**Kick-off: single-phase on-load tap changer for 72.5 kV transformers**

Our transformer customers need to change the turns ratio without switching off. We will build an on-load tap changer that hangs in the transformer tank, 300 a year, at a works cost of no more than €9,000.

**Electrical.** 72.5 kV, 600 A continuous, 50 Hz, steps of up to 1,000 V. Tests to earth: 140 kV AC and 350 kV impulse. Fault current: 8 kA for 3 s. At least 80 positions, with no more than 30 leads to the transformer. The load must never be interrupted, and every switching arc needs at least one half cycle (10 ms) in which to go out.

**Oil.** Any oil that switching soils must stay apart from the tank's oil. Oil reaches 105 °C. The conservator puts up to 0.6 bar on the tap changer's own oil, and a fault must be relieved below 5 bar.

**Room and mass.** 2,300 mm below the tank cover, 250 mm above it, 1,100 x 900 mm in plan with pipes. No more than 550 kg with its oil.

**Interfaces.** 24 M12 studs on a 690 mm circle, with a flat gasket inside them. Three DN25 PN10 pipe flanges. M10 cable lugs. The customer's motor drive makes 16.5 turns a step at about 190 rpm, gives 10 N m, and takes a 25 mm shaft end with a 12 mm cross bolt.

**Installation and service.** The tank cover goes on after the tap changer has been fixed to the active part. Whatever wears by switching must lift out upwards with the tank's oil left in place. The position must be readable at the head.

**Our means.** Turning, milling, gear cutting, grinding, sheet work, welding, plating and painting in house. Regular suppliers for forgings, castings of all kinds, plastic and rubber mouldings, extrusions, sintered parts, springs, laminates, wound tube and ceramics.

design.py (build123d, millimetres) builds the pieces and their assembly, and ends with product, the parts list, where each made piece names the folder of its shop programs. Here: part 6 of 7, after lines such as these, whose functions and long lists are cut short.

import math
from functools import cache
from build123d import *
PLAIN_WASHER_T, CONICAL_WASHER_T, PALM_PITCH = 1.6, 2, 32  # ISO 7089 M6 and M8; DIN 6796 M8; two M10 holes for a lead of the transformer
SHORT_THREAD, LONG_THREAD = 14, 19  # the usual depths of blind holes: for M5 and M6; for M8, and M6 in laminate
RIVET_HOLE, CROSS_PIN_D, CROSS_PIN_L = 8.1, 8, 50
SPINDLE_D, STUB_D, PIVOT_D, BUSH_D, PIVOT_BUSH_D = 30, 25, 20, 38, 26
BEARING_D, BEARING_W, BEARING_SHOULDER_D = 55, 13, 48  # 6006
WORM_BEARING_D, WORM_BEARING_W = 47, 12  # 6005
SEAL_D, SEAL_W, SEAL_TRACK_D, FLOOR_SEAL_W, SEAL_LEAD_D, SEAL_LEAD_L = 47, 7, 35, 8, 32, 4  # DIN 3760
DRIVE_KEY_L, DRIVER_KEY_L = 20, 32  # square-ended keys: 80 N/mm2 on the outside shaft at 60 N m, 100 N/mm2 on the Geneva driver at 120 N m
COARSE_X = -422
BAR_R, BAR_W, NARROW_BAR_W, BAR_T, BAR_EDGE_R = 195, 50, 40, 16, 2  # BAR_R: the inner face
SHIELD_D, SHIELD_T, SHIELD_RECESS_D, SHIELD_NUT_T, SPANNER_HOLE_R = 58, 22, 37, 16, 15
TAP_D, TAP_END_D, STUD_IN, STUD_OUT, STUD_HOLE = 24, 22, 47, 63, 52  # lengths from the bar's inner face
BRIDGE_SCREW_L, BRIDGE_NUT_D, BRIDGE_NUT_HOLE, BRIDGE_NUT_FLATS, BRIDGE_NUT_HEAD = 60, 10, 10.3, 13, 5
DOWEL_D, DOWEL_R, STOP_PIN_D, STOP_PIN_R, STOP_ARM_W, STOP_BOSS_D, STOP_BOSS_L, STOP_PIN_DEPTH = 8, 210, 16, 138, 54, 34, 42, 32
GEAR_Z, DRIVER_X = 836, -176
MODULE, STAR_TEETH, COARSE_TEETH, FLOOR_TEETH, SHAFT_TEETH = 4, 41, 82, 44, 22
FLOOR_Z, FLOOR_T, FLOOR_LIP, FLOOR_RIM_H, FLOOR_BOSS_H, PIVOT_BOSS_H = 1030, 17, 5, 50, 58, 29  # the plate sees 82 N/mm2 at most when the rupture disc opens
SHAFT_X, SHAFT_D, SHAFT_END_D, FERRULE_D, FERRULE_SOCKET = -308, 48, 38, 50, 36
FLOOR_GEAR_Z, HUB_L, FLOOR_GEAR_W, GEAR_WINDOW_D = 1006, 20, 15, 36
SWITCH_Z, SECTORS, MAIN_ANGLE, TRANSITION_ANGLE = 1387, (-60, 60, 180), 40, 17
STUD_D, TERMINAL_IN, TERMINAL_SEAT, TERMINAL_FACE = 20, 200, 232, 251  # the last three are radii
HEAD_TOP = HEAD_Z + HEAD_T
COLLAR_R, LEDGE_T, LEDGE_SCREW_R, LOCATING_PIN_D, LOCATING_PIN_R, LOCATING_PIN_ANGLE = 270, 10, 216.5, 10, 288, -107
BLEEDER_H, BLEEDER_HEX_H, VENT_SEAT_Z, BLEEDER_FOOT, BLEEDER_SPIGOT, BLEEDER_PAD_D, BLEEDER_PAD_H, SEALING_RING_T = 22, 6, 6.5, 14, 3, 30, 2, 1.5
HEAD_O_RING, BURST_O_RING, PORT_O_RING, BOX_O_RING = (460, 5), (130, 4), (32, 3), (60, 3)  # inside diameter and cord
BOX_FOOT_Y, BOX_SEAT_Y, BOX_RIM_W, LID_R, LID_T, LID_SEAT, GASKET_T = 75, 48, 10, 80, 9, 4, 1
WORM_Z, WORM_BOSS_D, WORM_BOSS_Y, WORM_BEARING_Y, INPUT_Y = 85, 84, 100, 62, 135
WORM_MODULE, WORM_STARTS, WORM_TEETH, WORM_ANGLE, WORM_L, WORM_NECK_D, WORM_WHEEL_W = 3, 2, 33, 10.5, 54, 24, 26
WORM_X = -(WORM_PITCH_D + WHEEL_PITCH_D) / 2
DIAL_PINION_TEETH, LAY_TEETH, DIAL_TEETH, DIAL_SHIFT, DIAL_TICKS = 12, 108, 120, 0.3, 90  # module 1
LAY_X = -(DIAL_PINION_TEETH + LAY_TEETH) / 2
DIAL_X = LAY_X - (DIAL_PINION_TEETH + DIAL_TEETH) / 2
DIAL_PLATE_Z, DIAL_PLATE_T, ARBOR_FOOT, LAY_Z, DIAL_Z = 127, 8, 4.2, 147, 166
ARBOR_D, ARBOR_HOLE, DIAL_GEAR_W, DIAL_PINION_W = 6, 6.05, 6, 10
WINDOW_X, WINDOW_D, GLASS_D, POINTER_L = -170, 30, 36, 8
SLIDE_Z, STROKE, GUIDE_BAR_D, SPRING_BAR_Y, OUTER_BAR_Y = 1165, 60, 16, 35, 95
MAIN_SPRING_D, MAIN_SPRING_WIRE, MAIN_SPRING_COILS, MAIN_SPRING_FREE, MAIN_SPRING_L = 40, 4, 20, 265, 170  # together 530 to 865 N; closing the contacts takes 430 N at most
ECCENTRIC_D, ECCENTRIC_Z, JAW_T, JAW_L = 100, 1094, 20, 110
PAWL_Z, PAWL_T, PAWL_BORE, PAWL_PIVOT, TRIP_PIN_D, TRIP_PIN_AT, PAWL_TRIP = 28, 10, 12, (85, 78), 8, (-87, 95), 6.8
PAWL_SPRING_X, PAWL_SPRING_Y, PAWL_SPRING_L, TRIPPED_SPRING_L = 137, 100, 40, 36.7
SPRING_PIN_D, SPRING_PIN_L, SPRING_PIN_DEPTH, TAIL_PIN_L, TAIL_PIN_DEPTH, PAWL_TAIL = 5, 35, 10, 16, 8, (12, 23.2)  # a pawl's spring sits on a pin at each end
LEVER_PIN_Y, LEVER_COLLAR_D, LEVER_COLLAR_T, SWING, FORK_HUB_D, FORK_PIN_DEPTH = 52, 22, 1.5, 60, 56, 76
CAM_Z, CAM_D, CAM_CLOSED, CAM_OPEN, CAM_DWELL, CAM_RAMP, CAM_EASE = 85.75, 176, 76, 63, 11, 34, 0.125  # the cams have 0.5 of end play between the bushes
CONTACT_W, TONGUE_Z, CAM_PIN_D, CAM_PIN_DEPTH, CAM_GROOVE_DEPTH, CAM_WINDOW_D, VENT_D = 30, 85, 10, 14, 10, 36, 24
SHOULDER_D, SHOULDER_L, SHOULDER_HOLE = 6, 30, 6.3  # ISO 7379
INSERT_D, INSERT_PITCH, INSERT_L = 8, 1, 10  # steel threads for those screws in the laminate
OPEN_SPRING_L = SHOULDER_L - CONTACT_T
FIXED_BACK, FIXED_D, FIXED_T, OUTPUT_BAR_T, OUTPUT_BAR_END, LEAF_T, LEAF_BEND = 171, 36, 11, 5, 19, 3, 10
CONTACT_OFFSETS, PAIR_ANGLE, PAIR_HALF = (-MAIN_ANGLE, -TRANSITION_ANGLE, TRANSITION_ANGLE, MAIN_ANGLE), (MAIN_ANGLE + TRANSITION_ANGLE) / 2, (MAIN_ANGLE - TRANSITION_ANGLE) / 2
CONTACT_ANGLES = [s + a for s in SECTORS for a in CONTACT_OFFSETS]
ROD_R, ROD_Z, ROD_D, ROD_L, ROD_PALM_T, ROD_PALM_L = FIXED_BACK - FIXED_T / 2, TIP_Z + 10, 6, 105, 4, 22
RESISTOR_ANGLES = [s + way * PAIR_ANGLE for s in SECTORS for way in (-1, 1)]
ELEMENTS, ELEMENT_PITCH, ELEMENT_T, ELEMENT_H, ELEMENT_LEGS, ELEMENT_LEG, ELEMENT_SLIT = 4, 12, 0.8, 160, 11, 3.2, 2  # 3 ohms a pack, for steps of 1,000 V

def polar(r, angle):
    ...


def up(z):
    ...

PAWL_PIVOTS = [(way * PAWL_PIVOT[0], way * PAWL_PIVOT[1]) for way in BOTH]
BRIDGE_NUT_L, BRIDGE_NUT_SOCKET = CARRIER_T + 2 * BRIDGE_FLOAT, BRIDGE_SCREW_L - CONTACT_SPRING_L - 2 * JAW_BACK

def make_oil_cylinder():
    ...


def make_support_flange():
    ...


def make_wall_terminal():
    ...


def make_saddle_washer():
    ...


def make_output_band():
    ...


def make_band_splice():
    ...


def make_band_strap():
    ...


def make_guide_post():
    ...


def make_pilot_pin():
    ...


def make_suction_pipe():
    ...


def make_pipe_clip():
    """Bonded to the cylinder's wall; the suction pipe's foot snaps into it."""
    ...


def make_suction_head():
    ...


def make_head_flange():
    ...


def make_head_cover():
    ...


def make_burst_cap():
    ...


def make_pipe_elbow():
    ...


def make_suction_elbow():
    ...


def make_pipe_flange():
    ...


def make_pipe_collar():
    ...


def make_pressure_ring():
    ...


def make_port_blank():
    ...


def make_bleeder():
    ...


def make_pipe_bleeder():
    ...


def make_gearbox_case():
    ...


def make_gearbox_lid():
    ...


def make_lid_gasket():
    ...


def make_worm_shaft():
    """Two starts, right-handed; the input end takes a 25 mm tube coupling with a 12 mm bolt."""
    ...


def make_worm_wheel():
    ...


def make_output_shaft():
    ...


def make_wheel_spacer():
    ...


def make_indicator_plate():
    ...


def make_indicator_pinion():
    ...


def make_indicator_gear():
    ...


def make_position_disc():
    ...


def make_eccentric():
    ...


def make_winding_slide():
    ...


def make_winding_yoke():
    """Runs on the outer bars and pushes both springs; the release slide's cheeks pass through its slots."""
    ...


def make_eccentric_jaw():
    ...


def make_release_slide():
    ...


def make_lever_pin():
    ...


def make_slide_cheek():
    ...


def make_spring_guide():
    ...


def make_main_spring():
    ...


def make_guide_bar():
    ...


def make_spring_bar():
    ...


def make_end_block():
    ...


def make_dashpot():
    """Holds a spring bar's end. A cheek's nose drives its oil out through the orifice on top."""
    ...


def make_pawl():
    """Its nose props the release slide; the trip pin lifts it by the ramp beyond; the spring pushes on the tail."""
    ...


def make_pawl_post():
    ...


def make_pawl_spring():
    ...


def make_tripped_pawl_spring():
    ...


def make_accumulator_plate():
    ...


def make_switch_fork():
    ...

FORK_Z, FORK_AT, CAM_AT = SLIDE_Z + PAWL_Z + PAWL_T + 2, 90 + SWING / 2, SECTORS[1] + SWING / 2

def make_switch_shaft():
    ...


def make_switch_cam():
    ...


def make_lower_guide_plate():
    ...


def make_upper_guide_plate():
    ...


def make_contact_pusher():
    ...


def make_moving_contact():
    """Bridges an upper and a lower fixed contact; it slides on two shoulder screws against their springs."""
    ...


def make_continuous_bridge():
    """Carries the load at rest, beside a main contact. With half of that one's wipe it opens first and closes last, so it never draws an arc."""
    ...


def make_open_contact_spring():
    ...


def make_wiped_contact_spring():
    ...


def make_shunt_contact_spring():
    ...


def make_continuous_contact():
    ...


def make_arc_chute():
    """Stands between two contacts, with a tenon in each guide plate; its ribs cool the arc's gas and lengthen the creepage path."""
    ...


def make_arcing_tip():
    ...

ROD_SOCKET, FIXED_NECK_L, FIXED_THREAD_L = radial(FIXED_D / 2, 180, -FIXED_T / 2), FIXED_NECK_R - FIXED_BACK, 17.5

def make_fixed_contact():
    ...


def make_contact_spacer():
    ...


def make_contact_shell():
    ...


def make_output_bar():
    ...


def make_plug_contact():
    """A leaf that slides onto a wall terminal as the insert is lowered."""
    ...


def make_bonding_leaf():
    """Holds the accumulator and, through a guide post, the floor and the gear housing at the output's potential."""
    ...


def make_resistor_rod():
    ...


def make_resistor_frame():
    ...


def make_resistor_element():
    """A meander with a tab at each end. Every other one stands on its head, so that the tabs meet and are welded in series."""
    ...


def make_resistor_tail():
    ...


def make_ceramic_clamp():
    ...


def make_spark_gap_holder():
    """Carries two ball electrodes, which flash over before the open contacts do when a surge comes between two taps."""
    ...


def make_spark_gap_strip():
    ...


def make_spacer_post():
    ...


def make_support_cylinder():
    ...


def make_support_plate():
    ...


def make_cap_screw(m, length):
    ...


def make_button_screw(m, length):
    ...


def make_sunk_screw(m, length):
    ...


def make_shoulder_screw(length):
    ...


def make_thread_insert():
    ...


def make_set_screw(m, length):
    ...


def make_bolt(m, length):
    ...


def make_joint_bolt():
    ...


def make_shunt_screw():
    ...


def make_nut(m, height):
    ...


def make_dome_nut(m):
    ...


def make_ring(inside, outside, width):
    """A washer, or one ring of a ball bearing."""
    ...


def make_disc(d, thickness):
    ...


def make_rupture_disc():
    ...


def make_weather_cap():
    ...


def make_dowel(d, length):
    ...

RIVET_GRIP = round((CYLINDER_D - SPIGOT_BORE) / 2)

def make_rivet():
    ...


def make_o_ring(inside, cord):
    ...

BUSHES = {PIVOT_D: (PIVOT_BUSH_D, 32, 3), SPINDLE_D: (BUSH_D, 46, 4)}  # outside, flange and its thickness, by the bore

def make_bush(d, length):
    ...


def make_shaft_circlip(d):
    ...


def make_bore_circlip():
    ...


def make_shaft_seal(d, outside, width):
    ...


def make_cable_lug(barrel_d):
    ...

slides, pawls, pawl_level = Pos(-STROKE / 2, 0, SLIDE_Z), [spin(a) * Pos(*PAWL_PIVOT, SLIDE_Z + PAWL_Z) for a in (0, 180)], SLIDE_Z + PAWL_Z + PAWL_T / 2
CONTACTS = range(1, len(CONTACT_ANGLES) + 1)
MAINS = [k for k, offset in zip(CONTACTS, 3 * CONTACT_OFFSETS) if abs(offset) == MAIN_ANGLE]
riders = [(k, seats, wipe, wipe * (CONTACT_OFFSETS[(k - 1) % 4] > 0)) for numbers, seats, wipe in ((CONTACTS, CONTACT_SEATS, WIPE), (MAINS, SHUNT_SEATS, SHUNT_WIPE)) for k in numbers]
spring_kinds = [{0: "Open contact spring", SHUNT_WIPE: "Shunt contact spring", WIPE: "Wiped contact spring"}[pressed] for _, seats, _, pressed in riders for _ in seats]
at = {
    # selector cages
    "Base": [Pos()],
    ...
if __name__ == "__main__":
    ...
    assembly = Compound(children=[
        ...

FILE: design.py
        *[place * make_bolt(12, 16) for place in at["Drain screw"]],  # Drain screw
        *[place * make_ring(12.2, 17.9, SEALING_RING_T) for place in at["Drain washer"]],  # Drain washer
        *[place * make_oil_cylinder() for place in at["Oil cylinder"]],  # Oil cylinder
        *[place * make_support_flange() for place in at["Support flange"]],  # Support flange
        *[place * make_rivet() for place in at["Rivet"]],  # Rivet
        *[place * make_wall_terminal() for place in at["Wall terminal"]],  # Wall terminal
        *[place * make_o_ring(STUD_D, 2.5) for place in at["Terminal O-ring"]],  # Terminal O-ring
        *[place * make_saddle_washer() for place in at["Saddle washer"]],  # Saddle washer
        *[place * make_nut(STUD_D, 10) for place in at["Terminal nut"]],  # Terminal nut
        *[place * make_output_band() for place in at["Output band"]],  # Output band
        *[place * make_band_splice() for place in at["Band splice"]],  # Band splice
        *[place * make_button_screw(6, 12) for place in at["Band screw"]],  # Band screw
        *[place * make_band_strap() for place in at["Band strap"]],  # Band strap
        *[place * make_cable_lug(24) for place in at["Lead lug"]],  # Lead lug
        *[place * make_cable_lug(20) for place in at["Jumper lug"]],  # Jumper lug
        *[place * make_guide_post() for place in at["Guide post"]],  # Guide post
        *[place * make_suction_pipe() for place in at["Suction pipe"]],  # Suction pipe
        *[place * make_suction_head() for place in at["Suction head"]],  # Suction head
        *[place * make_pipe_clip() for place in at["Pipe clip"]],  # Pipe clip
        *[place * make_head_flange() for place in at["Head flange"]],  # Head flange
        *[place * make_o_ring(*HEAD_O_RING) for place in at["Head O-ring"]],  # Head O-ring
        *[place * make_dowel(LOCATING_PIN_D, 70) for place in at["Locating pin"]],  # Locating pin
        *[place * make_cap_screw(8, 25) for place in at["Ledge screw"]],  # Ledge screw
        *[place * make_head_cover() for place in at["Head cover"]],  # Head cover
        *[place * make_rupture_disc() for place in at["Rupture disc"]],  # Rupture disc
        *[place * make_burst_cap() for place in at["Burst cap"]],  # Burst cap
        *[place * make_weather_cap() for place in at["Weather cap"]],  # Weather cap
        *[place * make_o_ring(*BURST_O_RING) for place in at["Burst cap O-ring"]],  # Burst cap O-ring
        *[place * make_pipe_elbow() for place in at["Pipe elbow"]],  # Pipe elbow
        *[place * make_suction_elbow() for place in at["Suction elbow"]],  # Suction elbow
        *[place * make_pipe_flange() for place in at["Pipe flange"]],  # Pipe flange
        *[place * make_pipe_collar() for place in at["Pipe collar"]],  # Pipe collar
        *[place * make_pressure_ring() for place in at["Pressure ring"]],  # Pressure ring
        *[place * make_port_blank() for place in at["Port blank"]],  # Port blank
        *[place * make_o_ring(*PORT_O_RING) for place in at["Port O-ring"]],  # Port O-ring
        *[place * make_bolt(10, 30) for place in at["Head bolt"]],  # Head bolt
        *[place * make_bolt(10, 25) for place in at["Burst cap bolt"]],  # Burst cap bolt
        *[place * make_ring(10.5, 20, 2) for place in at["Head washer"]],  # Head washer
        *[place * make_bolt(12, 35) for place in at["Flange bolt"]],  # Flange bolt
        *[place * make_ring(13, 24, 2.5) for place in at["Flange washer"]],  # Flange washer
        *[place * make_nut(12, 10.8) for place in at["Flange nut"]],  # Flange nut
        *[place * make_bolt(12, 20) for place in at["Earth bolt"]],  # Earth bolt
        *[place * make_bleeder() for place in at["Bleeder"]],  # Bleeder
        *[place * make_pipe_bleeder() for place in at["Pipe bleeder"]],  # Pipe bleeder
        *[place * make_ring(12.2, 17.9, SEALING_RING_T) for place in at["Bleeder washer"]],  # Bleeder washer
        *[place * make_ring(16.2, 21.9, SEALING_RING_T) for place in at["Cap washer"]],  # Cap washer
        *[place * make_set_screw(6, 12) for place in at["Vent screw"]],  # Vent screw
        *[place * make_dome_nut(16) for place in at["Bleeder cap"]],  # Bleeder cap
        *[place * make_gearbox_case() for place in at["Gearbox case"]],  # Gearbox case
        *[place * make_lid_gasket() for place in at["Lid gasket"]],  # Lid gasket
        *[place * make_gearbox_lid() for place in at["Gearbox lid"]],  # Gearbox lid
        *[place * make_cap_screw(5, 16) for place in at["Lid screw"]],  # Lid screw
        *[place * make_disc(GLASS_D, LID_T - LID_SEAT) for place in at["Window"]],  # Window
        *[place * make_worm_shaft() for place in at["Worm shaft"]],  # Worm shaft
        *[place * make_ring(STUB_D, 32, WORM_BEARING_W) for place in at["Worm bearing inner ring"]],  # Worm bearing inner ring
        *[place * make_ring(32.5, WORM_BEARING_D, WORM_BEARING_W) for place in at["Worm bearing outer ring"]],  # Worm bearing outer ring
        *[place * make_bore_circlip() for place in at["Bore circlip"]],  # Bore circlip
        *[place * make_shaft_seal(STUB_D, SEAL_D, SEAL_W) for place in at["Input seal"]],  # Input seal
        *[place * make_disc(SEAL_D, SEAL_W) for place in at["End cap"]],  # End cap
        *[place * make_worm_wheel() for place in at["Worm wheel"]],  # Worm wheel
        *[place * make_output_shaft() for place in at["Output shaft"]],  # Output shaft
        *[place * make_wheel_spacer() for place in at["Wheel spacer"]],  # Wheel spacer
        *[place * make_shaft_seal(SEAL_TRACK_D, SEAL_D, SEAL_W) for place in at["Output seal"]],  # Output seal
        *[place * make_o_ring(*BOX_O_RING) for place in at["Gearbox O-ring"]],  # Gearbox O-ring
        *[place * make_indicator_plate() for place in at["Indicator plate"]],  # Indicator plate
        *[place * make_dowel(ARBOR_D, 55) for place in at["Indicator arbor"]],  # Indicator arbor
        *[place * make_indicator_pinion() for place in at["Indicator pinion"]],  # Indicator pinion
        *[place * make_indicator_gear() for place in at["Indicator gear"]],  # Indicator gear
        *[place * make_position_disc() for place in at["Position disc"]],  # Position disc
        *[place * make_eccentric() for place in at["Eccentric"]],  # Eccentric
        *[place * make_winding_slide() for place in at["Winding slide"]],  # Winding slide
        *[place * make_winding_yoke() for place in at["Winding yoke"]],  # Winding yoke
        *[place * make_eccentric_jaw() for place in at["Eccentric jaw"]],  # Eccentric jaw
        *[place * make_sunk_screw(8, 25) for place in at["Jaw screw"]],  # Jaw screw
        *[place * make_dowel(TRIP_PIN_D, 26) for place in at["Trip pin"]],  # Trip pin
        *[place * make_release_slide() for place in at["Release slide"]],  # Release slide
        *[place * make_lever_pin() for place in at["Lever pin"]],  # Lever pin
        *[place * make_slide_cheek() for place in at["Slide cheek"]],  # Slide cheek
        *[place * make_cap_screw(6, 20) for place in at["Slide screw"]],  # Slide screw
        *[place * make_spring_guide() for place in at["Spring guide"]],  # Spring guide
        *[place * make_main_spring() for place in at["Main spring"]],  # Main spring
        *[place * make_spring_bar() for place in at["Spring bar"]],  # Spring bar
        *[place * make_guide_bar() for place in at["Guide bar"]],  # Guide bar
        *[place * make_end_block() for place in at["End block"]],  # End block
        *[place * make_dashpot() for place in at["Dashpot"]],  # Dashpot
        *[place * make_sunk_screw(8, 20) for place in at["End block screw"]],  # End block screw
        *[place * make_pawl() for place in at["Pawl"]],  # Pawl
        *[place * make_dowel(SPRING_PIN_D, TAIL_PIN_L) for place in at["Tail pin"]],  # Tail pin
        *[place * make_dowel(SPRING_PIN_D, SPRING_PIN_L) for place in at["Seat pin"]],  # Seat pin
        *[place * make_pawl_post() for place in at["Pawl post"]],  # Pawl post
        *[place * make_shaft_circlip(PAWL_BORE) for place in at["Circlip 12"]],  # Circlip 12
        *[place * make_pawl_spring() for place in at["Pawl spring"]],  # Pawl spring
        *[place * make_tripped_pawl_spring() for place in at["Tripped pawl spring"]],  # Tripped pawl spring
        *[place * make_accumulator_plate() for place in at["Accumulator plate"]],  # Accumulator plate
        *[place * make_pilot_pin() for place in at["Pilot pin"]],  # Pilot pin
        *[place * make_cap_screw(8, 30) for place in at["Plate screw"]],  # Plate screw
        *[place * make_switch_fork() for place in at["Switch fork"]],  # Switch fork
        *[place * make_switch_shaft() for place in at["Switch shaft"]],  # Switch shaft
        *[place * make_switch_cam() for place in at["Switch cam"]],  # Switch cam
        *[place * make_upper_guide_plate() for place in at["Upper guide plate"]],  # Upper guide plate
        *[place * make_lower_guide_plate() for place in at["Lower guide plate"]],  # Lower guide plate
        *[place * make_spacer_post() for place in at["Spacer post"]],  # Spacer post
        *[place * make_cap_screw(8, 35) for place in at["Spacer screw"]],  # Spacer screw
        *[place * make_contact_pusher() for place in at["Contact pusher"]],  # Contact pusher
        *[place * make_dowel(CAM_PIN_D, CAM_PIN_DEPTH + CAM_GROOVE_DEPTH) for place in at["Cam pin"]],  # Cam pin
        *[place * make_moving_contact() for place in at["Moving contact"]],  # Moving contact
        *[place * make_shoulder_screw(SHOULDER_L) for place in at["Contact screw"]],  # Contact screw
        *[place * make_thread_insert() for place in at["Thread insert"]],  # Thread insert
        *[place * make_open_contact_spring() for place in at["Open contact spring"]],  # Open contact spring
        *[place * make_wiped_contact_spring() for place in at["Wiped contact spring"]],  # Wiped contact spring
        *[place * make_shunt_contact_spring() for place in at["Shunt contact spring"]],  # Shunt contact spring
        *[place * make_continuous_bridge() for place in at["Continuous bridge"]],  # Continuous bridge
        *[place * make_fixed_contact() for place in at["Fixed contact"]],  # Fixed contact
        *[place * make_continuous_contact() for place in at["Continuous contact"]],  # Continuous contact
        *[place * make_arcing_tip() for place in at["Arcing tip"]],  # Arcing tip
        *[place * make_arc_chute() for place in at["Arc chute"]],  # Arc chute
        *[place * make_contact_shell() for place in at["Contact shell"]],  # Contact shell
        *[place * make_button_screw(6, 25) for place in at["Shell screw"]],  # Shell screw
        *[place * make_shunt_screw() for place in at["Shunt screw"]],  # Shunt screw
        *[place * make_output_bar() for place in at["Output bar"]],  # Output bar
        *[place * make_contact_spacer() for place in at["Contact spacer"]],  # Contact spacer
        *[place * make_joint_bolt() for place in at["Joint bolt"]],  # Joint bolt
        *[place * make_plug_contact() for place in at["Plug contact"]],  # Plug contact
        *[place * make_nut(8, 6.8) for place in at["Plug nut"]],  # Plug nut
        *[place * make_bonding_leaf() for place in at["Bonding leaf"]],  # Bonding leaf
        *[place * make_cap_screw(5, 10) for place in at["Bonding screw"]],  # Bonding screw
        *[place * make_resistor_rod() for place in at["Resistor rod"]],  # Resistor rod
        *[place * make_cap_screw(3, 10) for place in at["Tail screw"]],  # Tail screw
        *[place * make_nut(3, 2.4) for place in at["Tail nut"]],  # Tail nut
        *[place * make_resistor_frame() for place in at["Resistor frame"]],  # Resistor frame
        *[place * make_cap_screw(6, 45) for place in at["Frame screw"]],  # Frame screw
        *[place * make_resistor_element() for place in at["Resistor element"]],  # Resistor element
        *[place * make_resistor_tail() for place in at["Resistor tail"]],  # Resistor tail
        *[place * make_ceramic_clamp() for place in at["Ceramic clamp"]],  # Ceramic clamp
        *[place * make_cap_screw(6, 25) for place in at["Clamp screw"]],  # Clamp screw
        *[place * make_ring(6.4, 12, PLAIN_WASHER_T) for place in at["Clamp washer"]],  # Clamp washer
        *[place * make_spark_gap_holder() for place in at["Spark gap holder"]],  # Spark gap holder
        *[place * make_cap_screw(6, 50) for place in at["Holder screw"]],  # Holder screw
        *[place * make_spark_gap_strip() for place in at["Spark gap strip"]],  # Spark gap strip
        *[place * make_bolt(10, 30) for place in at["Electrode bolt"]],  # Electrode bolt
        *[place * make_support_cylinder() for place in at["Support cylinder"]],  # Support cylinder
        *[place * make_button_screw(8, 25) for place in at["Support screw"]],  # Support screw
        *[place * make_support_plate() for place in at["Support plate"]],  # Support plate
        *[place * make_ring(8.4, 16, PLAIN_WASHER_T) for place in at["Insert washer"]],  # Insert washer
        *[place * make_cap_screw(8, 20) for place in at["Insert screw"]],  # Insert screw
    ])

    GREEN, EPOXY, BROWN = "#4f8f5c paint", "#9fb58a plastic", "#7c4428 plastic"

    def made(material, finish, *threads):
        return {"material": material, "finish": finish, **({"threads": threads} if threads else {})}

    def thread(male, d, pitch, z0, z1, x=0):
        return {"male": male, "d": d, "pitch": pitch, "from": [x, 0, z0], "to": [x, 0, z1]}

    def bought(name, finish=None, **more):
        return {"bought": name, **({"finish": finish} if finish else {}), **more}

    def bush(d, length):
        outside, flange, t = BUSHES[d]
        return bought(f"flanged sintered bush {d} x {outside} x {length}, flange {flange} x {t}", "bronze", material="sintered bronze", grams=round(0.0068 * make_bush(d, length).volume))

    def seal(d, outside, width, kind="type A, nbr"):
        return bought(f"rotary shaft seal {d} x {outside} x {width}, {kind}", "black rubber", material="rubber", grams=18)

    def shoulder_screw(length):
        return bought(f"shoulder screw {SHOULDER_D} x {length}, M5, ISO 7379, 12.9, thread lock", "blackened steel", material="alloy steel 12.9", grams=round(0.00785 * make_shoulder_screw(length).volume, 1), threads=[thread(True, 5, 0.8, -2.4, -9.5)])

    def circlip(name, grams):
        return bought(name, "blackened steel", material="spring steel", grams=grams, flexible=True)

    def locked(name, finish):
        return bought(f"{name} thread lock", finish)

    def hardened_pin(d, length):
        return bought(f"hardened dowel pin {d} x {length}, ISO 8734", "bright steel", material="bearing steel 100Cr6", grams=round(0.00785 * make_dowel(d, length).volume))

    def grooved_pin(d, length, standard="ISO 8740"):  # its ridges keep it tight when hot and under reversing torque; it is drawn smooth
        return bought(f"grooved dowel pin {d} x {length}, {standard}", "bright steel", material="steel", grams=round(0.00785 * make_dowel(d, length).volume))

    vent_threads = thread(True, 16, 2, 9, BLEEDER_H), thread(False, 6, 1, 8, BLEEDER_H)
    pieces = {
        "Base": made("aluminium A356", "aluminium"),
        "Fine ring": made("aluminium A356", "aluminium"),
        "Coarse ring": made("aluminium A356", "aluminium"),
        "Fine bar": made("phenolic laminate", BROWN),
        "Coarse bar": made("phenolic laminate", BROWN),
        "Take-off bar": made("phenolic laminate", BROWN),
        "End shield": made("aluminium A380", "aluminium"),
        "Bar screw": locked("ISO4762 M8x35", "blackened steel"),
        "Tap contact": made("copper ETP", "silver", thread(True, TAP_D, 1.5, -SHIELD_T, BAR_T + SHIELD_T)),
        "Tap washer": bought("serrated conical spring washer M24, 25.6 x 36 x 1.8", "blackened steel", material="spring steel", grams=7),
        "Contact shield": made("brass C360", "chrome", thread(False, TAP_D, 1.5, 0, SHIELD_NUT_T)),
        "Coarse contact": made("copper ETP", "silver"),
        "Coarse strap": made("copper ETP", "copper"),
        "Coarse contact screw": locked("ISO7380 M8x30", "zinc steel"),
        "Coarse contact washer": bought("ISO7089 M8"),
        "Conical washer": bought("conical spring washer DIN 6796 M10, 10.5 x 23 x 2.5", "blackened steel", material="spring steel", grams=6.5),
        "Strap bolt": bought("ISO4017 M10x30", "zinc steel"),
        "Ball nut": made("brass C360", "chrome", thread(False, 10, 1.5, 0, 15)),
        "Upper collector arc": made("copper ETP", "silver"),
        "Lower collector arc": made("copper ETP", "silver"),
        "Cage link": made("copper ETP", "silver"),
        "Link bolt": bought("ISO4017 M10x35", "zinc steel"),
        "Link screw": bought("ISO4017 M10x25", "zinc steel"),
        "Link nut": bought("ISO4032 M10"),
        "Centre tube": made("filament-wound GRP", EPOXY),
        "Collector ring": made("copper ETP", "silver"),
        "Collector terminal": made("copper ETP", "silver"),
        "Collector screw": locked("ISO7380 M8x25", "zinc steel"),
        "Tube plug": made("aluminium 6061-T6", "aluminium"),
        "Hub washer": made("phenolic laminate", BROWN),
        "Bridge carrier": made("G10 laminate", EPOXY),
        "Foot ring": made("phenolic laminate", "black plastic"),
        "Inner rotor hub": made("aluminium 6061-T6", "aluminium"),
        "Outer rotor hub": made("aluminium 6061-T6", "aluminium"),
        "Hub screw": locked("ISO4762 M5x25", "blackened steel"),
        "Drive bar": made("G10 laminate", "#4f6a8c plastic"),
        "Drive bar screw": locked("ISO7380 M6x30", "zinc steel"),
        "Bridge contact": made("copper ETP", "silver"),
        "Bridge spacer": made("brass C360", "brass"),
        "Contact spring": made("spring steel", "blackened steel"),
        "Bridge screw": shoulder_screw(BRIDGE_SCREW_L),
        "Bridge nut": made("brass C360", "brass", thread(False, 5, 0.8, BRIDGE_NUT_SOCKET, BRIDGE_NUT_SOCKET + SHORT_THREAD - 2)),
        "Coarse tube": made("filament-wound GRP", EPOXY),
        "Coarse carrier": made("aluminium 6061-T6", "aluminium"),
        "Carrier screw": locked("ISO7380 M8x20", "zinc steel"),
        "Coarse foot": made("ductile iron", "blackened steel"),
        "Coarse drive bar": made("phenolic laminate", BROWN),
        "Coarse bar screw": locked("ISO7380 M8x30", "zinc steel"),
        "Coarse bar washer": bought("ISO7089 M8"),
        "Gear housing": made("aluminium A356", "aluminium"),
        "Housing screw": locked("ISO4762 M8x25", "blackened steel"),
        "Housing dowel": grooved_pin(DOWEL_D, 24),
        "Upper stop pin": grooved_pin(STOP_PIN_D, 26, "ISO 8745"),
        "Lower stop pin": hardened_pin(STOP_PIN_D, 60),
        "Hollow journal": made("stainless steel 304", "stainless steel"),
        "Journal flange": made("stainless steel 304", "stainless steel"),
        "Journal screw": locked("ISO10642 M6x20", "blackened steel"),
        "Ring lug": bought("ring cable lug DIN 46234 6 mm2 M6", "silver", material="copper", grams=1.7),
        "Ring lug screw": locked("ISO4762 M6x10", "blackened steel"),
        "Geneva wheel": made("wear steel 450 HB", "blackened steel"),
        "Geneva wheel screw": locked("ISO4762 M6x16", "blackened steel"),
        "Wheel dowel": grooved_pin(DOWEL_D, 20),
        "Inner sleeve": made("bronze CuSn12", "bronze"),
        "Outer sleeve": made("stainless steel 304", "stainless steel"),
        "Geneva driver": made("alloy steel 42CrMo4", "blackened steel"),
        "Geneva crank": made("steel C45", "blackened steel"),
        "Crank pin": grooved_pin(CROSS_PIN_D, 80),
        "Tall drive pin": made("case-hardening steel 16MnCr5", "steel"),
        "Drive pin": made("case-hardening steel 16MnCr5", "steel"),
        "Star wheel": made("bronze CuAl10", "bronze"),
        "Star pinion": made("steel C45", "blackened steel"),
        "Star screw": locked("ISO10642 M6x20", "blackened steel"),
        "Thrust washer": bought("ISO7089 M20"),
        "Coarse gear": made("steel C45", "blackened steel"),
        "Coarse gear screw": locked("ISO10642 M8x20", "blackened steel"),
        "Coarse spindle": made("steel C45", "blackened steel"),
        "Coarse gear hub": made("steel C45", "blackened steel"),
        "Coarse sleeve": made("bronze CuSn12", "bronze"),
        "Cross pin": grooved_pin(CROSS_PIN_D, CROSS_PIN_L),
        "Short bush": bush(SPINDLE_D, 20),
        "Long bush": bush(SPINDLE_D, 30),
        "Small bush": bush(PIVOT_D, 20),
        "Coupling sleeve": made("steel C45", "blackened steel"),
        "Coupling shaft": made("steel C45", "blackened steel"),
        "Floor gear": made("steel C45", "blackened steel"),
        "Shaft pinion": made("steel C45", "blackened steel"),
        "Lower ferrule": made("steel C45", "chrome"),
        "Outside shaft": made("pultruded GRP", "#6f9560 plastic"),
        "Upper ferrule": made("steel C45", "chrome"),
        "Crank shaft": made("steel C45", "blackened steel"),
        "Gear shield": made("aluminium 6061-T6", "black anodised aluminium", thread(False, 20, 1.5, -26, -5)),
        "Driver key": bought(f"parallel key DIN6885 B 8 x 7 x {DRIVER_KEY_L}, steel C45", "bright steel", material="steel C45", grams=14),
        "Drive key": bought(f"parallel key DIN6885 B 8 x 7 x {DRIVE_KEY_L}, steel C45", "bright steel", material="steel C45", grams=9),
        "Parallel key": bought("parallel key DIN6885 A 8 x 7 x 18, steel C45", "bright steel", material="steel C45", grams=8),
        "Support washer": bought("support washer DIN 988 S 30 x 42 x 2.5", "blackened steel", material="spring steel", grams=13),
        "Circlip 30": circlip("shaft circlip DIN 471 30 x 1.5, groove 28.6 x 1.6", 3.2),
        "Circlip 25": circlip("shaft circlip DIN 471 25 x 1.2, groove 23.9 x 1.3", 1.9),
        "Bearing inner ring": bought("BEARING 6006"),
        "Bearing outer ring": bought("BEARING 6006"),
        "Floor seal": seal(SEAL_TRACK_D, BEARING_D, FLOOR_SEAL_W, "type A for 5 bar, fkm"),
        "Floor": made("aluminium A356", "aluminium"),
        "Leg bolt": locked("ISO4762 M12x40", "blackened steel"),
        "Drain screw": bought("ISO4017 M12x16", "zinc steel"),
        "Drain washer": bought("sealing ring DIN7603 A 12 x 18 x 1.5", "copper", material="copper", grams=1.8),
        "Oil cylinder": made("filament-wound GRP", EPOXY),
        "Support flange": made("aluminium A356", "#8a8d92 paint"),
        "Rivet": bought(f"RIVET 8x{RIVET_GRIP}"),
        "Wall terminal": made("copper ETP", "silver", thread(True, STUD_D, 2.5, -32, -9), thread(True, 10, 1.5, 22, 40)),
        "Terminal O-ring": bought("ORING 20x2.5"),
        "Saddle washer": made("BMC", "white plastic"),
        "Terminal nut": bought("ISO4035 M20"),
        "Output band": made("copper ETP", "silver"),
        "Band splice": made("copper ETP", "silver"),
        "Band screw": locked("ISO7380 M6x12", "zinc steel"),
        "Band strap": made("copper ETP", "silver"),
        "Lead lug": bought("tubular cable lug 185 mm2 M10, narrow palm", "silver", material="copper", grams=60),
        "Jumper lug": bought("tubular cable lug 120 mm2 M10, narrow palm", "silver", material="copper", grams=45),
        "Guide post": made("steel C45", "blackened steel"),
        "Suction pipe": made("filament-wound GRP", EPOXY),
        "Suction head": made("aluminium 6061-T6", "aluminium"),
        "Pipe clip": made("G10 laminate", EPOXY),
        "Head flange": made("aluminium A356", GREEN),
        "Head O-ring": bought("ORING 460x5"),
        "Locating pin": grooved_pin(LOCATING_PIN_D, 70, "ISO 8745"),
        "Ledge screw": bought("ISO4762 M8x25", "blackened steel"),
        "Head cover": made("aluminium A356", GREEN),
        "Rupture disc": bought("flat rupture disc with vacuum support, ISO 4126-2, 4 bar +-10 %, 120 clear, 184 across, 8 holes on 160", "stainless steel", material="stainless steel 316", grams=205),
        "Burst cap": made("aluminium 6061-T6", GREEN),
        "Weather cap": bought("push-on pipe cap 128, weatherproof", "#4f8f5c plastic", material="LDPE", grams=15, flexible=True),
        "Burst cap O-ring": bought("ORING 130x4"),
        "Pipe elbow": made("mild steel S235", GREEN),
        "Suction elbow": made("mild steel S235", GREEN),
        "Pipe flange": made("mild steel S235", GREEN),
        "Pipe collar": made("mild steel S235", GREEN),
        "Pressure ring": made("mild steel S235", GREEN),
        "Port blank": made("mild steel S235", GREEN),
        "Port O-ring": bought("ORING 32x3"),
        "Head bolt": bought("ISO4017 M10x30", "zinc steel"),
        "Burst cap bolt": bought("ISO4017 M10x25", "zinc steel"),
        "Head washer": bought("ISO7089 M10"),
        "Flange bolt": bought("ISO4017 M12x35", "zinc steel"),
        "Flange washer": bought("ISO7089 M12"),
        "Flange nut": bought("ISO4032 M12"),
        "Earth bolt": bought("ISO4017 M12x20", "zinc steel"),
        "Bleeder": made("mild steel S235", GREEN, thread(True, 12, 1.75, -BLEEDER_FOOT, -2), *vent_threads),
        "Pipe bleeder": made("mild steel S235", GREEN, *vent_threads),
        "Bleeder washer": bought("sealing ring DIN7603 A 12 x 18 x 1.5", "copper", material="copper", grams=1.8),
        "Cap washer": bought("sealing ring DIN7603 A 16 x 22 x 1.5", "copper", material="copper", grams=2.3),
        "Vent screw": bought("set screw with dog point, M6 x 16, ISO 4028", "zinc steel", material="steel", grams=2.3, threads=[thread(True, 6, 1, 0, -12.75)]),
        "Bleeder cap": bought("DIN1587 M16"),
        "Gearbox case": made("aluminium A356", GREEN),
        "Lid gasket": made("rubber NBR", "black rubber"),
        "Gearbox lid": made("aluminium A356", GREEN),
        "Lid screw": bought("ISO4762 M5x16", "blackened steel"),
        "Window": bought("sight glass 36 x 5", "clear", material="glass", grams=13),
        "Worm shaft": made("case-hardening steel 16MnCr5", "zinc steel"),
        "Worm bearing inner ring": bought("BEARING 6005"),
        "Worm bearing outer ring": bought("BEARING 6005"),
        "Bore circlip": circlip("bore circlip DIN 472 47 x 1.75, groove 49.5 x 1.85", 6.5),
        "Input seal": seal(STUB_D, SEAL_D, SEAL_W),
        "End cap": bought("sealing end cap 47 x 7, nbr", "black rubber", material="rubber", grams=20),
        "Worm wheel": made("bronze CuAl10", "bronze"),
        "Output shaft": made("steel C45", "blackened steel"),
        "Wheel spacer": made("steel C45", "blackened steel"),
        "Output seal": seal(SEAL_TRACK_D, SEAL_D, SEAL_W, "type A for 5 bar, fkm"),
        "Gearbox O-ring": bought("ORING 60x3"),
        "Indicator plate": made("aluminium 6061-T6", "aluminium"),
        "Indicator arbor": bought("ISO2338 6x55"),
        "Indicator pinion": made("brass C360", "brass"),
        "Indicator gear": made("aluminium 6061-T6", "aluminium"),
        "Position disc": made("aluminium 6061-T6", "aluminium"),
        "Eccentric": made("bronze CuAl10", "bronze"),
        "Winding slide": made("mild steel S235", "blackened steel"),
        "Winding yoke": made("ductile iron", "blackened steel"),
        "Eccentric jaw": made("steel C45", "blackened steel"),
        "Jaw screw": locked("ISO10642 M8x25", "blackened steel"),
        "Slide cheek": made("bronze CuAl10", "bronze"),
        "Slide screw": locked("ISO4762 M6x20", "blackened steel"),
        "Trip pin": hardened_pin(TRIP_PIN_D, 26),
        "Release slide": made("wear steel 450 HB", "blackened steel"),
        "Lever pin": made("case-hardening steel 16MnCr5", "steel"),
        "Spring guide": made("aluminium 6061-T6", "aluminium"),
        "Main spring": made("spring steel", "blackened steel"),
        "Spring bar": made("hardened shaft steel", "steel"),
        "Guide bar": made("hardened shaft steel", "steel"),
        "End block": made("mild steel S235", "blackened steel"),

        "Dashpot": made("steel C45", "blackened steel"),
        "End block screw": locked("ISO10642 M8x20", "blackened steel"),
        "Pawl": made("wear steel 450 HB", "blackened steel"),
        "Tail pin": grooved_pin(SPRING_PIN_D, TAIL_PIN_L, "ISO 8745"),
        "Seat pin": grooved_pin(SPRING_PIN_D, SPRING_PIN_L, "ISO 8745"),
        "Pawl post": made("steel C45", "blackened steel"),
        "Circlip 12": circlip("shaft circlip DIN 471 12 x 1, groove 11.5 x 1.1", 0.5),
        "Pawl spring": made("spring steel", "blackened steel"),
        "Tripped pawl spring": made("spring steel", "blackened steel"),
        "Accumulator plate": made("mild steel S235", "blackened steel"),
        "Pilot pin": made("steel C45", "blackened steel"),
        "Plate screw": locked("ISO4762 M8x30", "blackened steel"),
        "Switch fork": made("alloy steel 42CrMo4", "blackened steel"),
        "Switch shaft": made("steel C45", "blackened steel"),
        "Switch cam": made("alloy steel 42CrMo4", "blackened steel"),
        "Upper guide plate": made("G10 laminate", EPOXY),
        "Lower guide plate": made("G10 laminate", EPOXY),
        "Spacer post": made("G10 laminate", EPOXY),
        "Spacer screw": locked("ISO4762 M8x35", "blackened steel"),
        "Contact pusher": made("G10 laminate", EPOXY),
        "Cam pin": hardened_pin(CAM_PIN_D, CAM_PIN_DEPTH + CAM_GROOVE_DEPTH),
        "Moving contact": made("copper ETP", "silver"),
        "Contact screw": shoulder_screw(SHOULDER_L),
        "Thread insert": bought("threaded insert M5, outside M8 x 1, 10 long, steel, thread lock", "zinc steel", material="steel", grams=2.2, threads=[thread(True, INSERT_D, INSERT_PITCH, 0, -INSERT_L), thread(False, 5, 0.8, 0, -INSERT_L)]),
        "Open contact spring": made("spring steel", "blackened steel"),
        "Wiped contact spring": made("spring steel", "blackened steel"),
        "Shunt contact spring": made("spring steel", "blackened steel"),
        "Continuous bridge": made("copper ETP", "silver"),
        "Continuous contact": made("copper ETP", "silver"),
        "Fixed contact": made("copper ETP", "silver", thread(False, 8, 1.25, FIXED_NECK_L - FIXED_THREAD_L + 2, FIXED_NECK_L), {"male": False, "d": ROD_D, "pitch": 1, "from": [-18, 0, -FIXED_T / 2], "to": [-8, 0, -FIXED_T / 2]}),
        "Arcing tip": made("tungsten-copper contact", "tungsten-copper contact"),
        "Arc chute": made("BMC", "white plastic"),
        "Contact shell": made("BMC", "black plastic"),
        "Shell screw": locked("ISO7380 M6x25", "zinc steel"),
        "Shunt screw": bought("button head socket screw M6 x 20 with captive washer, DIN 6900-1, 10.9, thread lock", "zinc steel", material="steel", grams=6.2, threads=[thread(True, 6, 1, 0, PLAIN_WASHER_T - 20)]),
        "Output bar": made("copper ETP", "silver"),
        "Contact spacer": made("copper ETP", "silver"),
        "Joint bolt": bought("hexagon head screw M8 x 20 with captive conical washer, DIN 6900-5, 8.8, thread lock", "zinc steel", material="steel", grams=16, threads=[thread(True, 8, 1.25, 0, CONICAL_WASHER_T - 20)]),
        "Plug contact": made("beryllium copper", "silver"),
        "Plug nut": bought("ISO4032 M8"),
        "Bonding leaf": made("beryllium copper", "silver"),
        "Bonding screw": locked("ISO4762 M5x10", "zinc steel"),
        "Resistor rod": made("copper ETP", "copper", thread(True, ROD_D, 1, 0, 10)),
        "Tail screw": locked("ISO4762 M3x10", "zinc steel"),
        "Tail nut": bought("ISO4032 M3"),
        "Resistor frame": made("G10 laminate", EPOXY),
        "Frame screw": locked("ISO4762 M6x45", "blackened steel"),
        "Resistor element": made("nichrome", "stainless steel"),
        "Resistor tail": made("nichrome", "stainless steel"),
        "Ceramic clamp": made("ceramic steatite", "white plastic"),
        "Clamp screw": locked("ISO4762 M6x25", "blackened steel"),
        "Clamp washer": bought("ISO7089 M6"),
        "Spark gap holder": made("G10 laminate", EPOXY),
        "Holder screw": locked("ISO4762 M6x50", "blackened steel"),
        "Spark gap strip": made("copper ETP", "copper"),
        "Electrode bolt": locked("ISO4017 M10x30", "zinc steel"),
        "Support cylinder": made("filament-wound GRP", EPOXY),
        "Support screw": locked("ISO7380 M8x25", "zinc steel"),
        "Support plate": made("aluminium A356", "aluminium"),
        "Insert washer": bought("ISO7089 M8"),
        "Insert screw": bought("ISO4762 M8x20", "blackened steel"),
    }
    for name, piece in pieces.items():
        if "bought" not in piece:
            piece["folder"] = name.lower().replace(" ", "_").replace("-", "_")

    def of(name, *numbers):
        """Copies by their numbers; all of them, if none is given."""
        return [f"{name}-{n}" for n in numbers or range(1, len(at[name]) + 1)]

    def place_of(copy):
        name, _, number = copy.rpartition("-")
        return at[name][int(number) - 1]

    def lot(k, size, before=0):
        """The numbers in the k-th lot of that size."""
        return range(before + (k - 1) * size + 1, before + k * size + 1)

    X, Y, Z, DOWN = [1, 0, 0], [0, 1, 0], [0, 0, 1], [0, 0, -1]

    def outward(angle, length=1):
        return [round(v, 6) for v in (*polar(length, angle), 0)]

    # ---- Bodies and joins

    def bridge(k):
        return [copy for name in ("Bridge contact", "Bridge spacer", "Contact spring", "Bridge screw", "Bridge nut") for copy in of(name, *lot(k, 2))]

    def fine_rotor(k, side):
        own = [f"{name}-{k}" for name in ("Geneva wheel", "Drive bar", "Bridge carrier", "Foot ring")]
        return [*own, f"{side} sleeve-1", f"{side} rotor hub-1", f"Drive pin-{k + 2}", *of("Hub screw", *lot(k, 4)), *of("Geneva wheel screw", *lot(k, 4)), *of("Wheel dowel", *lot(k, 2)), *of("Drive bar screw", *lot(k, 6)), *bridge(k)]

    # by the riders' numbers
    rider_names = [*[f"moving contact {k}" for k in CONTACTS], *[f"continuous bridge {k}" for k in MAINS]]
    wipe_springs = [f"{kind}-{spring_kinds[:n].count(kind)}" for n, kind in enumerate(spring_kinds, 1)]

    def riders_on(k):
        return [n for n, rider in enumerate(riders, 1) if rider[0] == k]

    def rider(n):
        return [f"Moving contact-{n}", *of("Arcing tip", *lot(n, 2))] if n in CONTACTS else of("Continuous bridge", n - len(CONTACTS))

    def pusher(k):
        return [f"Contact pusher-{k}", *of("Cam pin", *lot(k, 2)), *[copy for n in riders_on(k) for name in ("Contact screw", "Thread insert") for copy in of(name, *lot(n, 2))]]

    bodies = {
        "frame": [],
        "input": ["Worm shaft-1", *of("Worm bearing inner ring")],
        "outside shaft": ["Output shaft-1", "Worm wheel-1", "Indicator pinion-1", "Upper ferrule-1", "Outside shaft-1", "Lower ferrule-1", "Shaft pinion-1", *of("Cross pin", 2, 3, 4, 5), *of("Drive key", 2, 3, 4), "Circlip 25-2", "Circlip 30-2", "Wheel spacer-1", *of("Bearing inner ring", 3, 4)],
        "indicator gear": ["Indicator arbor-1", "Indicator gear-1", "Indicator pinion-2"],
        "position disc": ["Indicator arbor-2", "Position disc-1"],
        "coupling": ["Coupling shaft-1", "Floor gear-1", "Drive key-1"],
        "Geneva driver": ["Geneva driver-1", "Geneva crank-1", "Crank pin-1", "Coupling sleeve-1", "Driver key-1", *of("Tall drive pin"), *of("Drive pin", 1, 2)],
        "odd selector": fine_rotor(1, "Inner"),
        "even selector": fine_rotor(2, "Outer"),
        **{f"{side} star": [f"Star wheel-{k}", f"Star pinion-{k}", *of("Star screw", *lot(k, 3))] for k, side in ((1, "upper"), (2, "lower"))},
        "upper coarse selector": ["Coarse spindle-1", "Coarse gear hub-1", "Parallel key-5", "Coarse gear-1", "Coarse tube-1", "Cross pin-1", "Coarse carrier-1", "Carrier screw-1", *of("Coarse gear screw", *lot(1, 4)), *bridge(3)],
        "lower coarse selector": ["Coarse sleeve-1", "Coarse gear-2", "Coarse drive bar-1", "Coarse foot-1", "Coarse carrier-2", *of("Coarse bar screw"), *of("Coarse bar washer"), *of("Coarse gear screw", *lot(2, 4)), *bridge(4)],
        "eccentric": ["Crank shaft-1", "Floor gear-2", "Gear shield-1", "Eccentric-1", "Support washer-1", "Circlip 30-1", "Circlip 25-1", *of("Parallel key", 1, 2), *of("Bearing inner ring", 1, 2)],
        "winding slide": ["Winding slide-1", *of("Winding yoke"), *of("Eccentric jaw"), *of("Jaw screw"), *of("Slide screw", *lot(1, 10)), *of("Trip pin")],
        "release slide": ["Release slide-1", *of("Slide cheek"), *of("Slide screw", *lot(1, 8, 10)), "Lever pin-1"],
        "odd pawl": ["Pawl-1", "Tail pin-1"],
        "even pawl": ["Pawl-2", "Tail pin-2"],
        "switch shaft": ["Switch shaft-1", "Switch fork-1", "Cross pin-6", *of("Switch cam"), *of("Parallel key", 3, 4)],
        **{f"pusher {k}": pusher(k) for k in CONTACTS},
        **{name: rider(n) for n, name in enumerate(rider_names, 1)},
    }

    def joined(how, copies, *hosts):
        """The copies are shared out evenly, in turn, among their hosts."""
        return [[copy, hosts[k * len(hosts) // len(copies)], how] for k, copy in enumerate(copies)]

    joins = [
        *joined("glue", ["Base-1", "Tube plug-1", *of("Collector ring")], "Centre tube-1"),
        *joined("glue", ["Floor-1", "Support flange-1"], "Oil cylinder-1"),  # riveted as well; the epoxy seals the rivets
        *joined("glue", ["Suction pipe-1", "Window-1"], "Suction head-1", "Gearbox lid-1"),
        *joined("glue", ["Pipe clip-1"], "Oil cylinder-1"),
        *joined("press", ["Geneva driver-1", "Crank pin-1", *of("Tall drive pin"), *of("Drive pin", 1, 2)], "Geneva crank-1"),
        *joined("press", [*of("Drive pin", 3, 4), "Lever pin-1"], *of("Geneva wheel"), "Release slide-1"),
        *joined("press", of("Cross pin"), "Coarse spindle-1", *2 * ["Lower ferrule-1"], *2 * ["Upper ferrule-1"], "Switch shaft-1"),
        *joined("press", ["Short bush-1", "Long bush-1", "Upper stop pin-1", *of("Housing dowel")], "Gear housing-1"),
        ["Lower stop pin-1", "Coarse ring-1", "press"],
        ["Floor gear-1", "Coupling shaft-1", "press"],
        ["Weather cap-1", "Burst cap-1", "press"],
        *joined("press", of("Wheel dowel"), *of("Geneva wheel")),
        *joined("press", ["Small bush-1", *of("Long bush", 3, 4)], "Fine ring-1", "Upper guide plate-1", "Lower guide plate-1"),
        *joined("press", ["Long bush-2", "Small bush-2", *of("Floor seal"), *of("Guide post"), *of("Bearing outer ring", 1, 2)], "Floor-1"),
        *joined("press", of("Bearing inner ring"), "Crank shaft-1", "Output shaft-1"),
        *joined("press", of("Worm bearing inner ring"), "Worm shaft-1"),
        *joined("press", ["Input seal-1", "End cap-1", *of("Bearing outer ring", 3, 4), *of("Worm bearing outer ring")], "Gearbox case-1"),
        *joined("press", ["Output seal-1", "Suction head-1"], "Head flange-1"),
        *joined("press", of("Locating pin"), "Support flange-1"),
        *joined("press", [*of("Indicator pinion"), "Indicator gear-1", "Position disc-1"], "Output shaft-1", *of("Indicator arbor", 1, 1, 2)),
        *joined("press", of("Trip pin"), *of("Winding yoke", 2, 1)),
        *joined("press", of("Pawl post") + of("Pilot pin"), "Accumulator plate-1"),
        *joined("press", of("Tail pin") + of("Seat pin"), *of("Pawl"), *of("End block")),
        *joined("press", of("Dashpot"), *of("End block")),
        *joined("glue", of("Spring guide"), *of("Spring bar")),  # retaining compound
        *joined("snap", of("Circlip 12"), *of("Pawl post")),
        *joined("snap", ["Suction pipe-1"], "Pipe clip-1"),
        *joined("press", of("Cam pin"), *of("Contact pusher")),
        # TIG welds
        *joined("weld", of("Pipe flange"), *of("Pipe elbow"), "Suction elbow-1"),
        *joined("weld", of("Pipe collar"), *of("Pipe elbow"), "Suction elbow-1"),
        ["Pipe bleeder-1", "Suction elbow-1", "weld"],
        ["Journal flange-1", "Hollow journal-1", "weld"],
        *[[*of("Resistor element", n, n + 1), "weld"] for k in range(1, 7) for n in lot(k, ELEMENTS)[:-1]],
        *joined("weld", of("Resistor tail"), *of("Resistor element", *[lot(k, ELEMENTS)[end] for k in range(1, 7) for end in (0, -1)])),
        *joined("solder", of("Band strap"), "Output band-1"),
        *joined("solder", of("Arcing tip", *lot(1, 24)), *of("Moving contact")),
        *joined("solder", of("Arcing tip", *lot(2, 24)), *of("Fixed contact")),
        *joined("solder", of("Continuous contact"), *of("Fixed contact", *MAINS, *[k + 12 for k in MAINS])),
    ]

    # ---- Motion

    STEP = 360 * WORM_TEETH / WORM_STARTS  # one tap change: the transformer's motor drive unit turns the input 16.5 times, and so the outside shaft once

    def hinge(name, x=0, y=0, z=GEAR_Z, axis=Z, **more):
        return {"name": name, "type": "hinge", "on": "frame", "moves": name, "at": [x, y, z], "axis": axis, **more}

    def slide(name, axis=X, z=SLIDE_Z, **more):
        return {"name": name, "type": "slide", "on": "frame", "moves": name, "at": [0, 0, z], "axis": axis, **more}

    def geared(follows, drive, ratio, *between):
        return {"follows": follows, "drive": drive, "ratio": ratio, "between": between}

    def pushed(joint, *between):
        return {"joint": joint, "between": between, "pushed": True}

    joints = [
        hinge("input", SHAFT_X + WORM_X, 0, HEAD_TOP + WORM_Z, Y),
        hinge("outside shaft", SHAFT_X, z=HEAD_TOP),
        hinge("indicator gear", SHAFT_X + LAY_X, z=HEAD_TOP + LAY_Z),
        hinge("position disc", SHAFT_X + DIAL_X, z=HEAD_TOP + DIAL_Z),
        hinge("coupling", DRIVER_X, z=FLOOR_GEAR_Z),
        *[hinge(name, DRIVER_X) for name in ("Geneva driver", "upper star", "lower star")],
        *[hinge(f"{side} selector") for side in ("odd", "even")],
        *[hinge(f"{side} coarse selector", COARSE_X) for side in ("upper", "lower")],
        hinge("eccentric", z=FLOOR_Z),
        slide("winding slide", range=[0, STROKE]),
        slide("release slide", range=[0, STROKE], after={"input": STEP}),
        *[hinge(f"{side} pawl", *pivot, pawl_level, range=[seated - PAWL_TRIP, seated]) for side, pivot, seated in zip(("odd", "even"), PAWL_PIVOTS, (0, PAWL_TRIP))],
        hinge("switch shaft", z=SWITCH_Z),
        *[slide(f"pusher {k}", outward(a), SWITCH_Z, range=sorted([0, math.copysign(CAM_CLOSED - CAM_OPEN, -offset)])) for k, a, offset in zip(CONTACTS, CONTACT_ANGLES, 3 * CONTACT_OFFSETS)],
        *[slide(name, outward(CONTACT_ANGLES[k - 1]), SWITCH_Z, on=f"pusher {k}", range=[pressed - wipe, pressed]) for name, (k, _, wipe, pressed) in zip(rider_names, riders)],
    ]
    couples = [
        geared("outside shaft", "input", WORM_STARTS / WORM_TEETH, "Worm wheel-1", "Worm shaft-1"),
        geared("indicator gear", "outside shaft", -DIAL_PINION_TEETH / LAY_TEETH, "Indicator gear-1", "Indicator pinion-1"),
        geared("position disc", "indicator gear", -DIAL_PINION_TEETH / DIAL_TEETH, "Position disc-1", "Indicator pinion-2"),
        geared("coupling", "outside shaft", -SHAFT_TEETH / FLOOR_TEETH, "Floor gear-1", "Shaft pinion-1"),
        geared("eccentric", "coupling", -1, "Floor gear-2", "Floor gear-1"),
        *[geared(f"{side} coarse selector", f"{side} star", -STAR_TEETH / COARSE_TEETH, f"Coarse gear-{k}", f"Star pinion-{k}") for k, side in ((1, "upper"), (2, "lower"))],
    ]
    loops = [
        {"between": ["winding slide", "eccentric"], "type": "slot", "at": [-STROKE / 2, 0, ECCENTRIC_Z + 14], "axis": Z, "along": Y},
        {"between": ["switch shaft", "release slide"], "type": "slot", "at": [-STROKE / 2, LEVER_PIN_Y, FORK_Z + 4], "axis": Z, "along": outward(FORK_AT)},
    ]
    followers = [
        pushed("Geneva driver", "Coupling sleeve-1", "Coupling shaft-1"),
        *[pushed(f"{side} selector", f"Geneva wheel-{k}", f"Tall drive pin-{k}", f"Drive pin-{k}", "Geneva driver-1") for k, side in ((1, "odd"), (2, "even"))],
        pushed("upper star", "Star wheel-1", "Drive pin-3", "Inner sleeve-1"),
        pushed("lower star", "Star wheel-2", "Drive pin-4", "Outer sleeve-1"),
        *[{"joint": f"{side} pawl", "between": [f"Pawl-{k}", f"Trip pin-{k}", "Release slide-1"], "toward": 1} for k, side in ((1, "odd"), (2, "even"))],
        *[pushed(f"pusher {k}", f"Cam pin-{2 * k - 1}", "Switch cam-1") for k in CONTACTS],
        *[{"joint": f"moving contact {k}", "between": of("Arcing tip", 2 * k - 1, 24 + k), "toward": 1} for k in CONTACTS],
        *[{"joint": f"continuous bridge {k}", "between": [f"Continuous bridge-{n}", f"Continuous contact-{n}"], "toward": 1} for n, k in enumerate(MAINS, 1)],
    ]

    def spring(copy, length, first, second):
        return {"copy": copy, "from": [first, place_of(copy).position], "to": [second, (place_of(copy) * up(length)).position]}

    stops = [
        *[{"joint": "release slide", "at": end, "between": ["Release slide-1", copy]} for end, copy in zip((STROKE, 0), of("End block"))],
        *[{"joint": name, "at": riders[n - 1][3], "between": [rider(n)[0], f"Contact screw-{2 * n}"]} for n, name in enumerate(rider_names, 1)],
    ]
    springs = [
        *[{**spring(copy, MAIN_SPRING_L, "winding slide", "release slide"), "window": True} for copy in of("Main spring")],
        spring("Pawl spring-1", PAWL_SPRING_L, "frame", "odd pawl"),
        spring("Tripped pawl spring-1", TRIPPED_SPRING_L, "frame", "even pawl"),
        *[spring(copy, OPEN_SPRING_L - riders[n // 2][3], f"pusher {riders[n // 2][0]}", rider_names[n // 2]) for n, copy in enumerate(wipe_springs)],
    ]

    # ---- Order of assembly

    def put(way, travel, *copies):
        """One after the other, all from the same side."""
        return [{"put": [copy] if isinstance(copy, str) else copy, "from": way, "travel": travel} for copy in copies]

    def fit(name, travel, *numbers):
        """Each along its own axis; from behind, if the travel is negative."""
        ways = {}
        for copy in of(name, *numbers):
            way = Plane(place_of(copy)).z_dir * math.copysign(1, travel)
            ways.setdefault(tuple(round(v, 6) for v in way), []).append(copy)
        return [step for way, copies in ways.items() for step in put(way, abs(travel), copies)]

    def led(copy, *path):
        return [{"put": [copy], "path": path}]

    def group(name, first, *steps):
        return [{"group": name, "steps": [{"put": [first]}, *sum(steps, [])]}]

    def bearing(k, kind="Bearing"):
        return [f"{kind} inner ring-{k}", f"{kind} outer ring-{k}"]

    def bridge_steps(k, angle):
        side, pair = outward(angle + 90), lot(k, 2)
        return put(side, 60, f"Bridge contact-{pair[0]}") + put(DOWN, 60, of("Bridge spacer", *pair), f"Bridge contact-{pair[1]}", of("Contact spring", *pair)) + fit("Bridge nut", 30, *pair) + fit("Bridge screw", 80, *pair)

    def pusher_steps(k):
        fitted = [copies for n in riders_on(k) for copies in (wipe_springs[2 * n - 2:2 * n], f"@contact bar {n}" if n in CONTACTS else rider(n), of("Contact screw", *lot(n, 2)))]
        return group(f"contact bar {k}", f"Moving contact-{k}", fit("Arcing tip", 20, *lot(k, 2))) + group(f"contact {k}", f"Contact pusher-{k}", fit("Cam pin", 50, *lot(k, 2)), fit("Thread insert", 30, *[m for n in riders_on(k) for m in lot(n, 2)]), put(outward(CONTACT_ANGLES[k - 1]), 50, *fitted))

    def resistor_steps(k):
        pair = lot(k, 2)
        return (group(f"grid {k}", f"Resistor element-{lot(k, ELEMENTS)[0]}", put(outward(RESISTOR_ANGLES[k - 1] + 90), 20, *of("Resistor element", *lot(k, ELEMENTS)[1:])), fit("Resistor tail", 20, *pair))
                + group(f"resistor {k}", f"Ceramic clamp-{2 * k}", put(DOWN, 30, of("Resistor frame", *pair)), fit("Clamp washer", 20, *pair), fit("Clamp screw", 35, *pair), put(DOWN, 30, f"@grid {k}", f"Ceramic clamp-{2 * k - 1}")))

    def shell_steps(k):
        rows = [*lot(k, 4), *lot(k, 4, 12)]
        blocks = {n: fit("Continuous contact", 20, m) for m, n in enumerate(MAINS + [main + 12 for main in MAINS], 1)}
        tips = [step for n in rows for step in group(f"fixed contact {n}", f"Fixed contact-{n}", fit("Arcing tip", 20, 24 + n), blocks.get(n, []))]
        contacts = [step for n in rows for step in put(outward(CONTACT_ANGLES[(n - 1) % 12] + 180), 40, f"@fixed contact {n}")]
        return tips + group(f"shell {k}", f"Contact shell-{k}", contacts, put(outward(SECTORS[k - 1]), 60, f"Output bar-{k}"), fit("Bonding leaf", 30) * (k == 2), fit("Shunt screw", 30, *lot(k, 4)),
                            fit("Contact spacer", 30, *lot(k, 4)), fit("Plug contact", 30, *lot(k, 2), 6 + k), fit("Joint bolt", 30, *rows, 24 + k), fit("Plug nut", 30, k), fit("Resistor rod", 30, *lot(k, 4)))

    order = sum([
        # the gearing goes into its housing from below
        group("odd wheel", "Inner sleeve-1", put(DOWN, 160, "Geneva wheel-1"), fit("Geneva wheel screw", 30, *lot(1, 4)), fit("Wheel dowel", 30, *lot(1, 2)), fit("Drive pin", 30, 3)),
        group("even wheel", "Outer sleeve-1", put(Z, 40, "Geneva wheel-2"), fit("Geneva wheel screw", 30, *lot(2, 4)), fit("Wheel dowel", 30, *lot(2, 2)), fit("Drive pin", 30, 4), put(DOWN, 30, "Outer rotor hub-1"), fit("Hub screw", 40, *lot(2, 4))),
        *[group(f"star {k}", f"Star wheel-{k}", fit("Star pinion", 20, k), fit("Star screw", 30, *lot(k, 3))) for k in (1, 2)],
        *[group(f"coarse gear {k}", hub, put(Z, 50, f"Coarse gear-{k}"), fit("Coarse gear screw", 30, *lot(k, 4))) for k, hub in ((1, "Coarse gear hub-1"), (2, "Coarse sleeve-1"))],
        group("coarse spindle", "Coarse spindle-1", fit("Parallel key", 20, 5), put(Z, 60, "@coarse gear 1")),
        group("journal", "Hollow journal-1", fit("Journal flange", 20)),
        group("coarse ring", "Coarse ring-1", fit("Lower stop pin", 50)),
        group("driver", "Geneva driver-1", put(DOWN, 100, "Geneva crank-1"), fit("Crank pin", 90), fit("Tall drive pin", 40), fit("Drive pin", 30, 1, 2)),
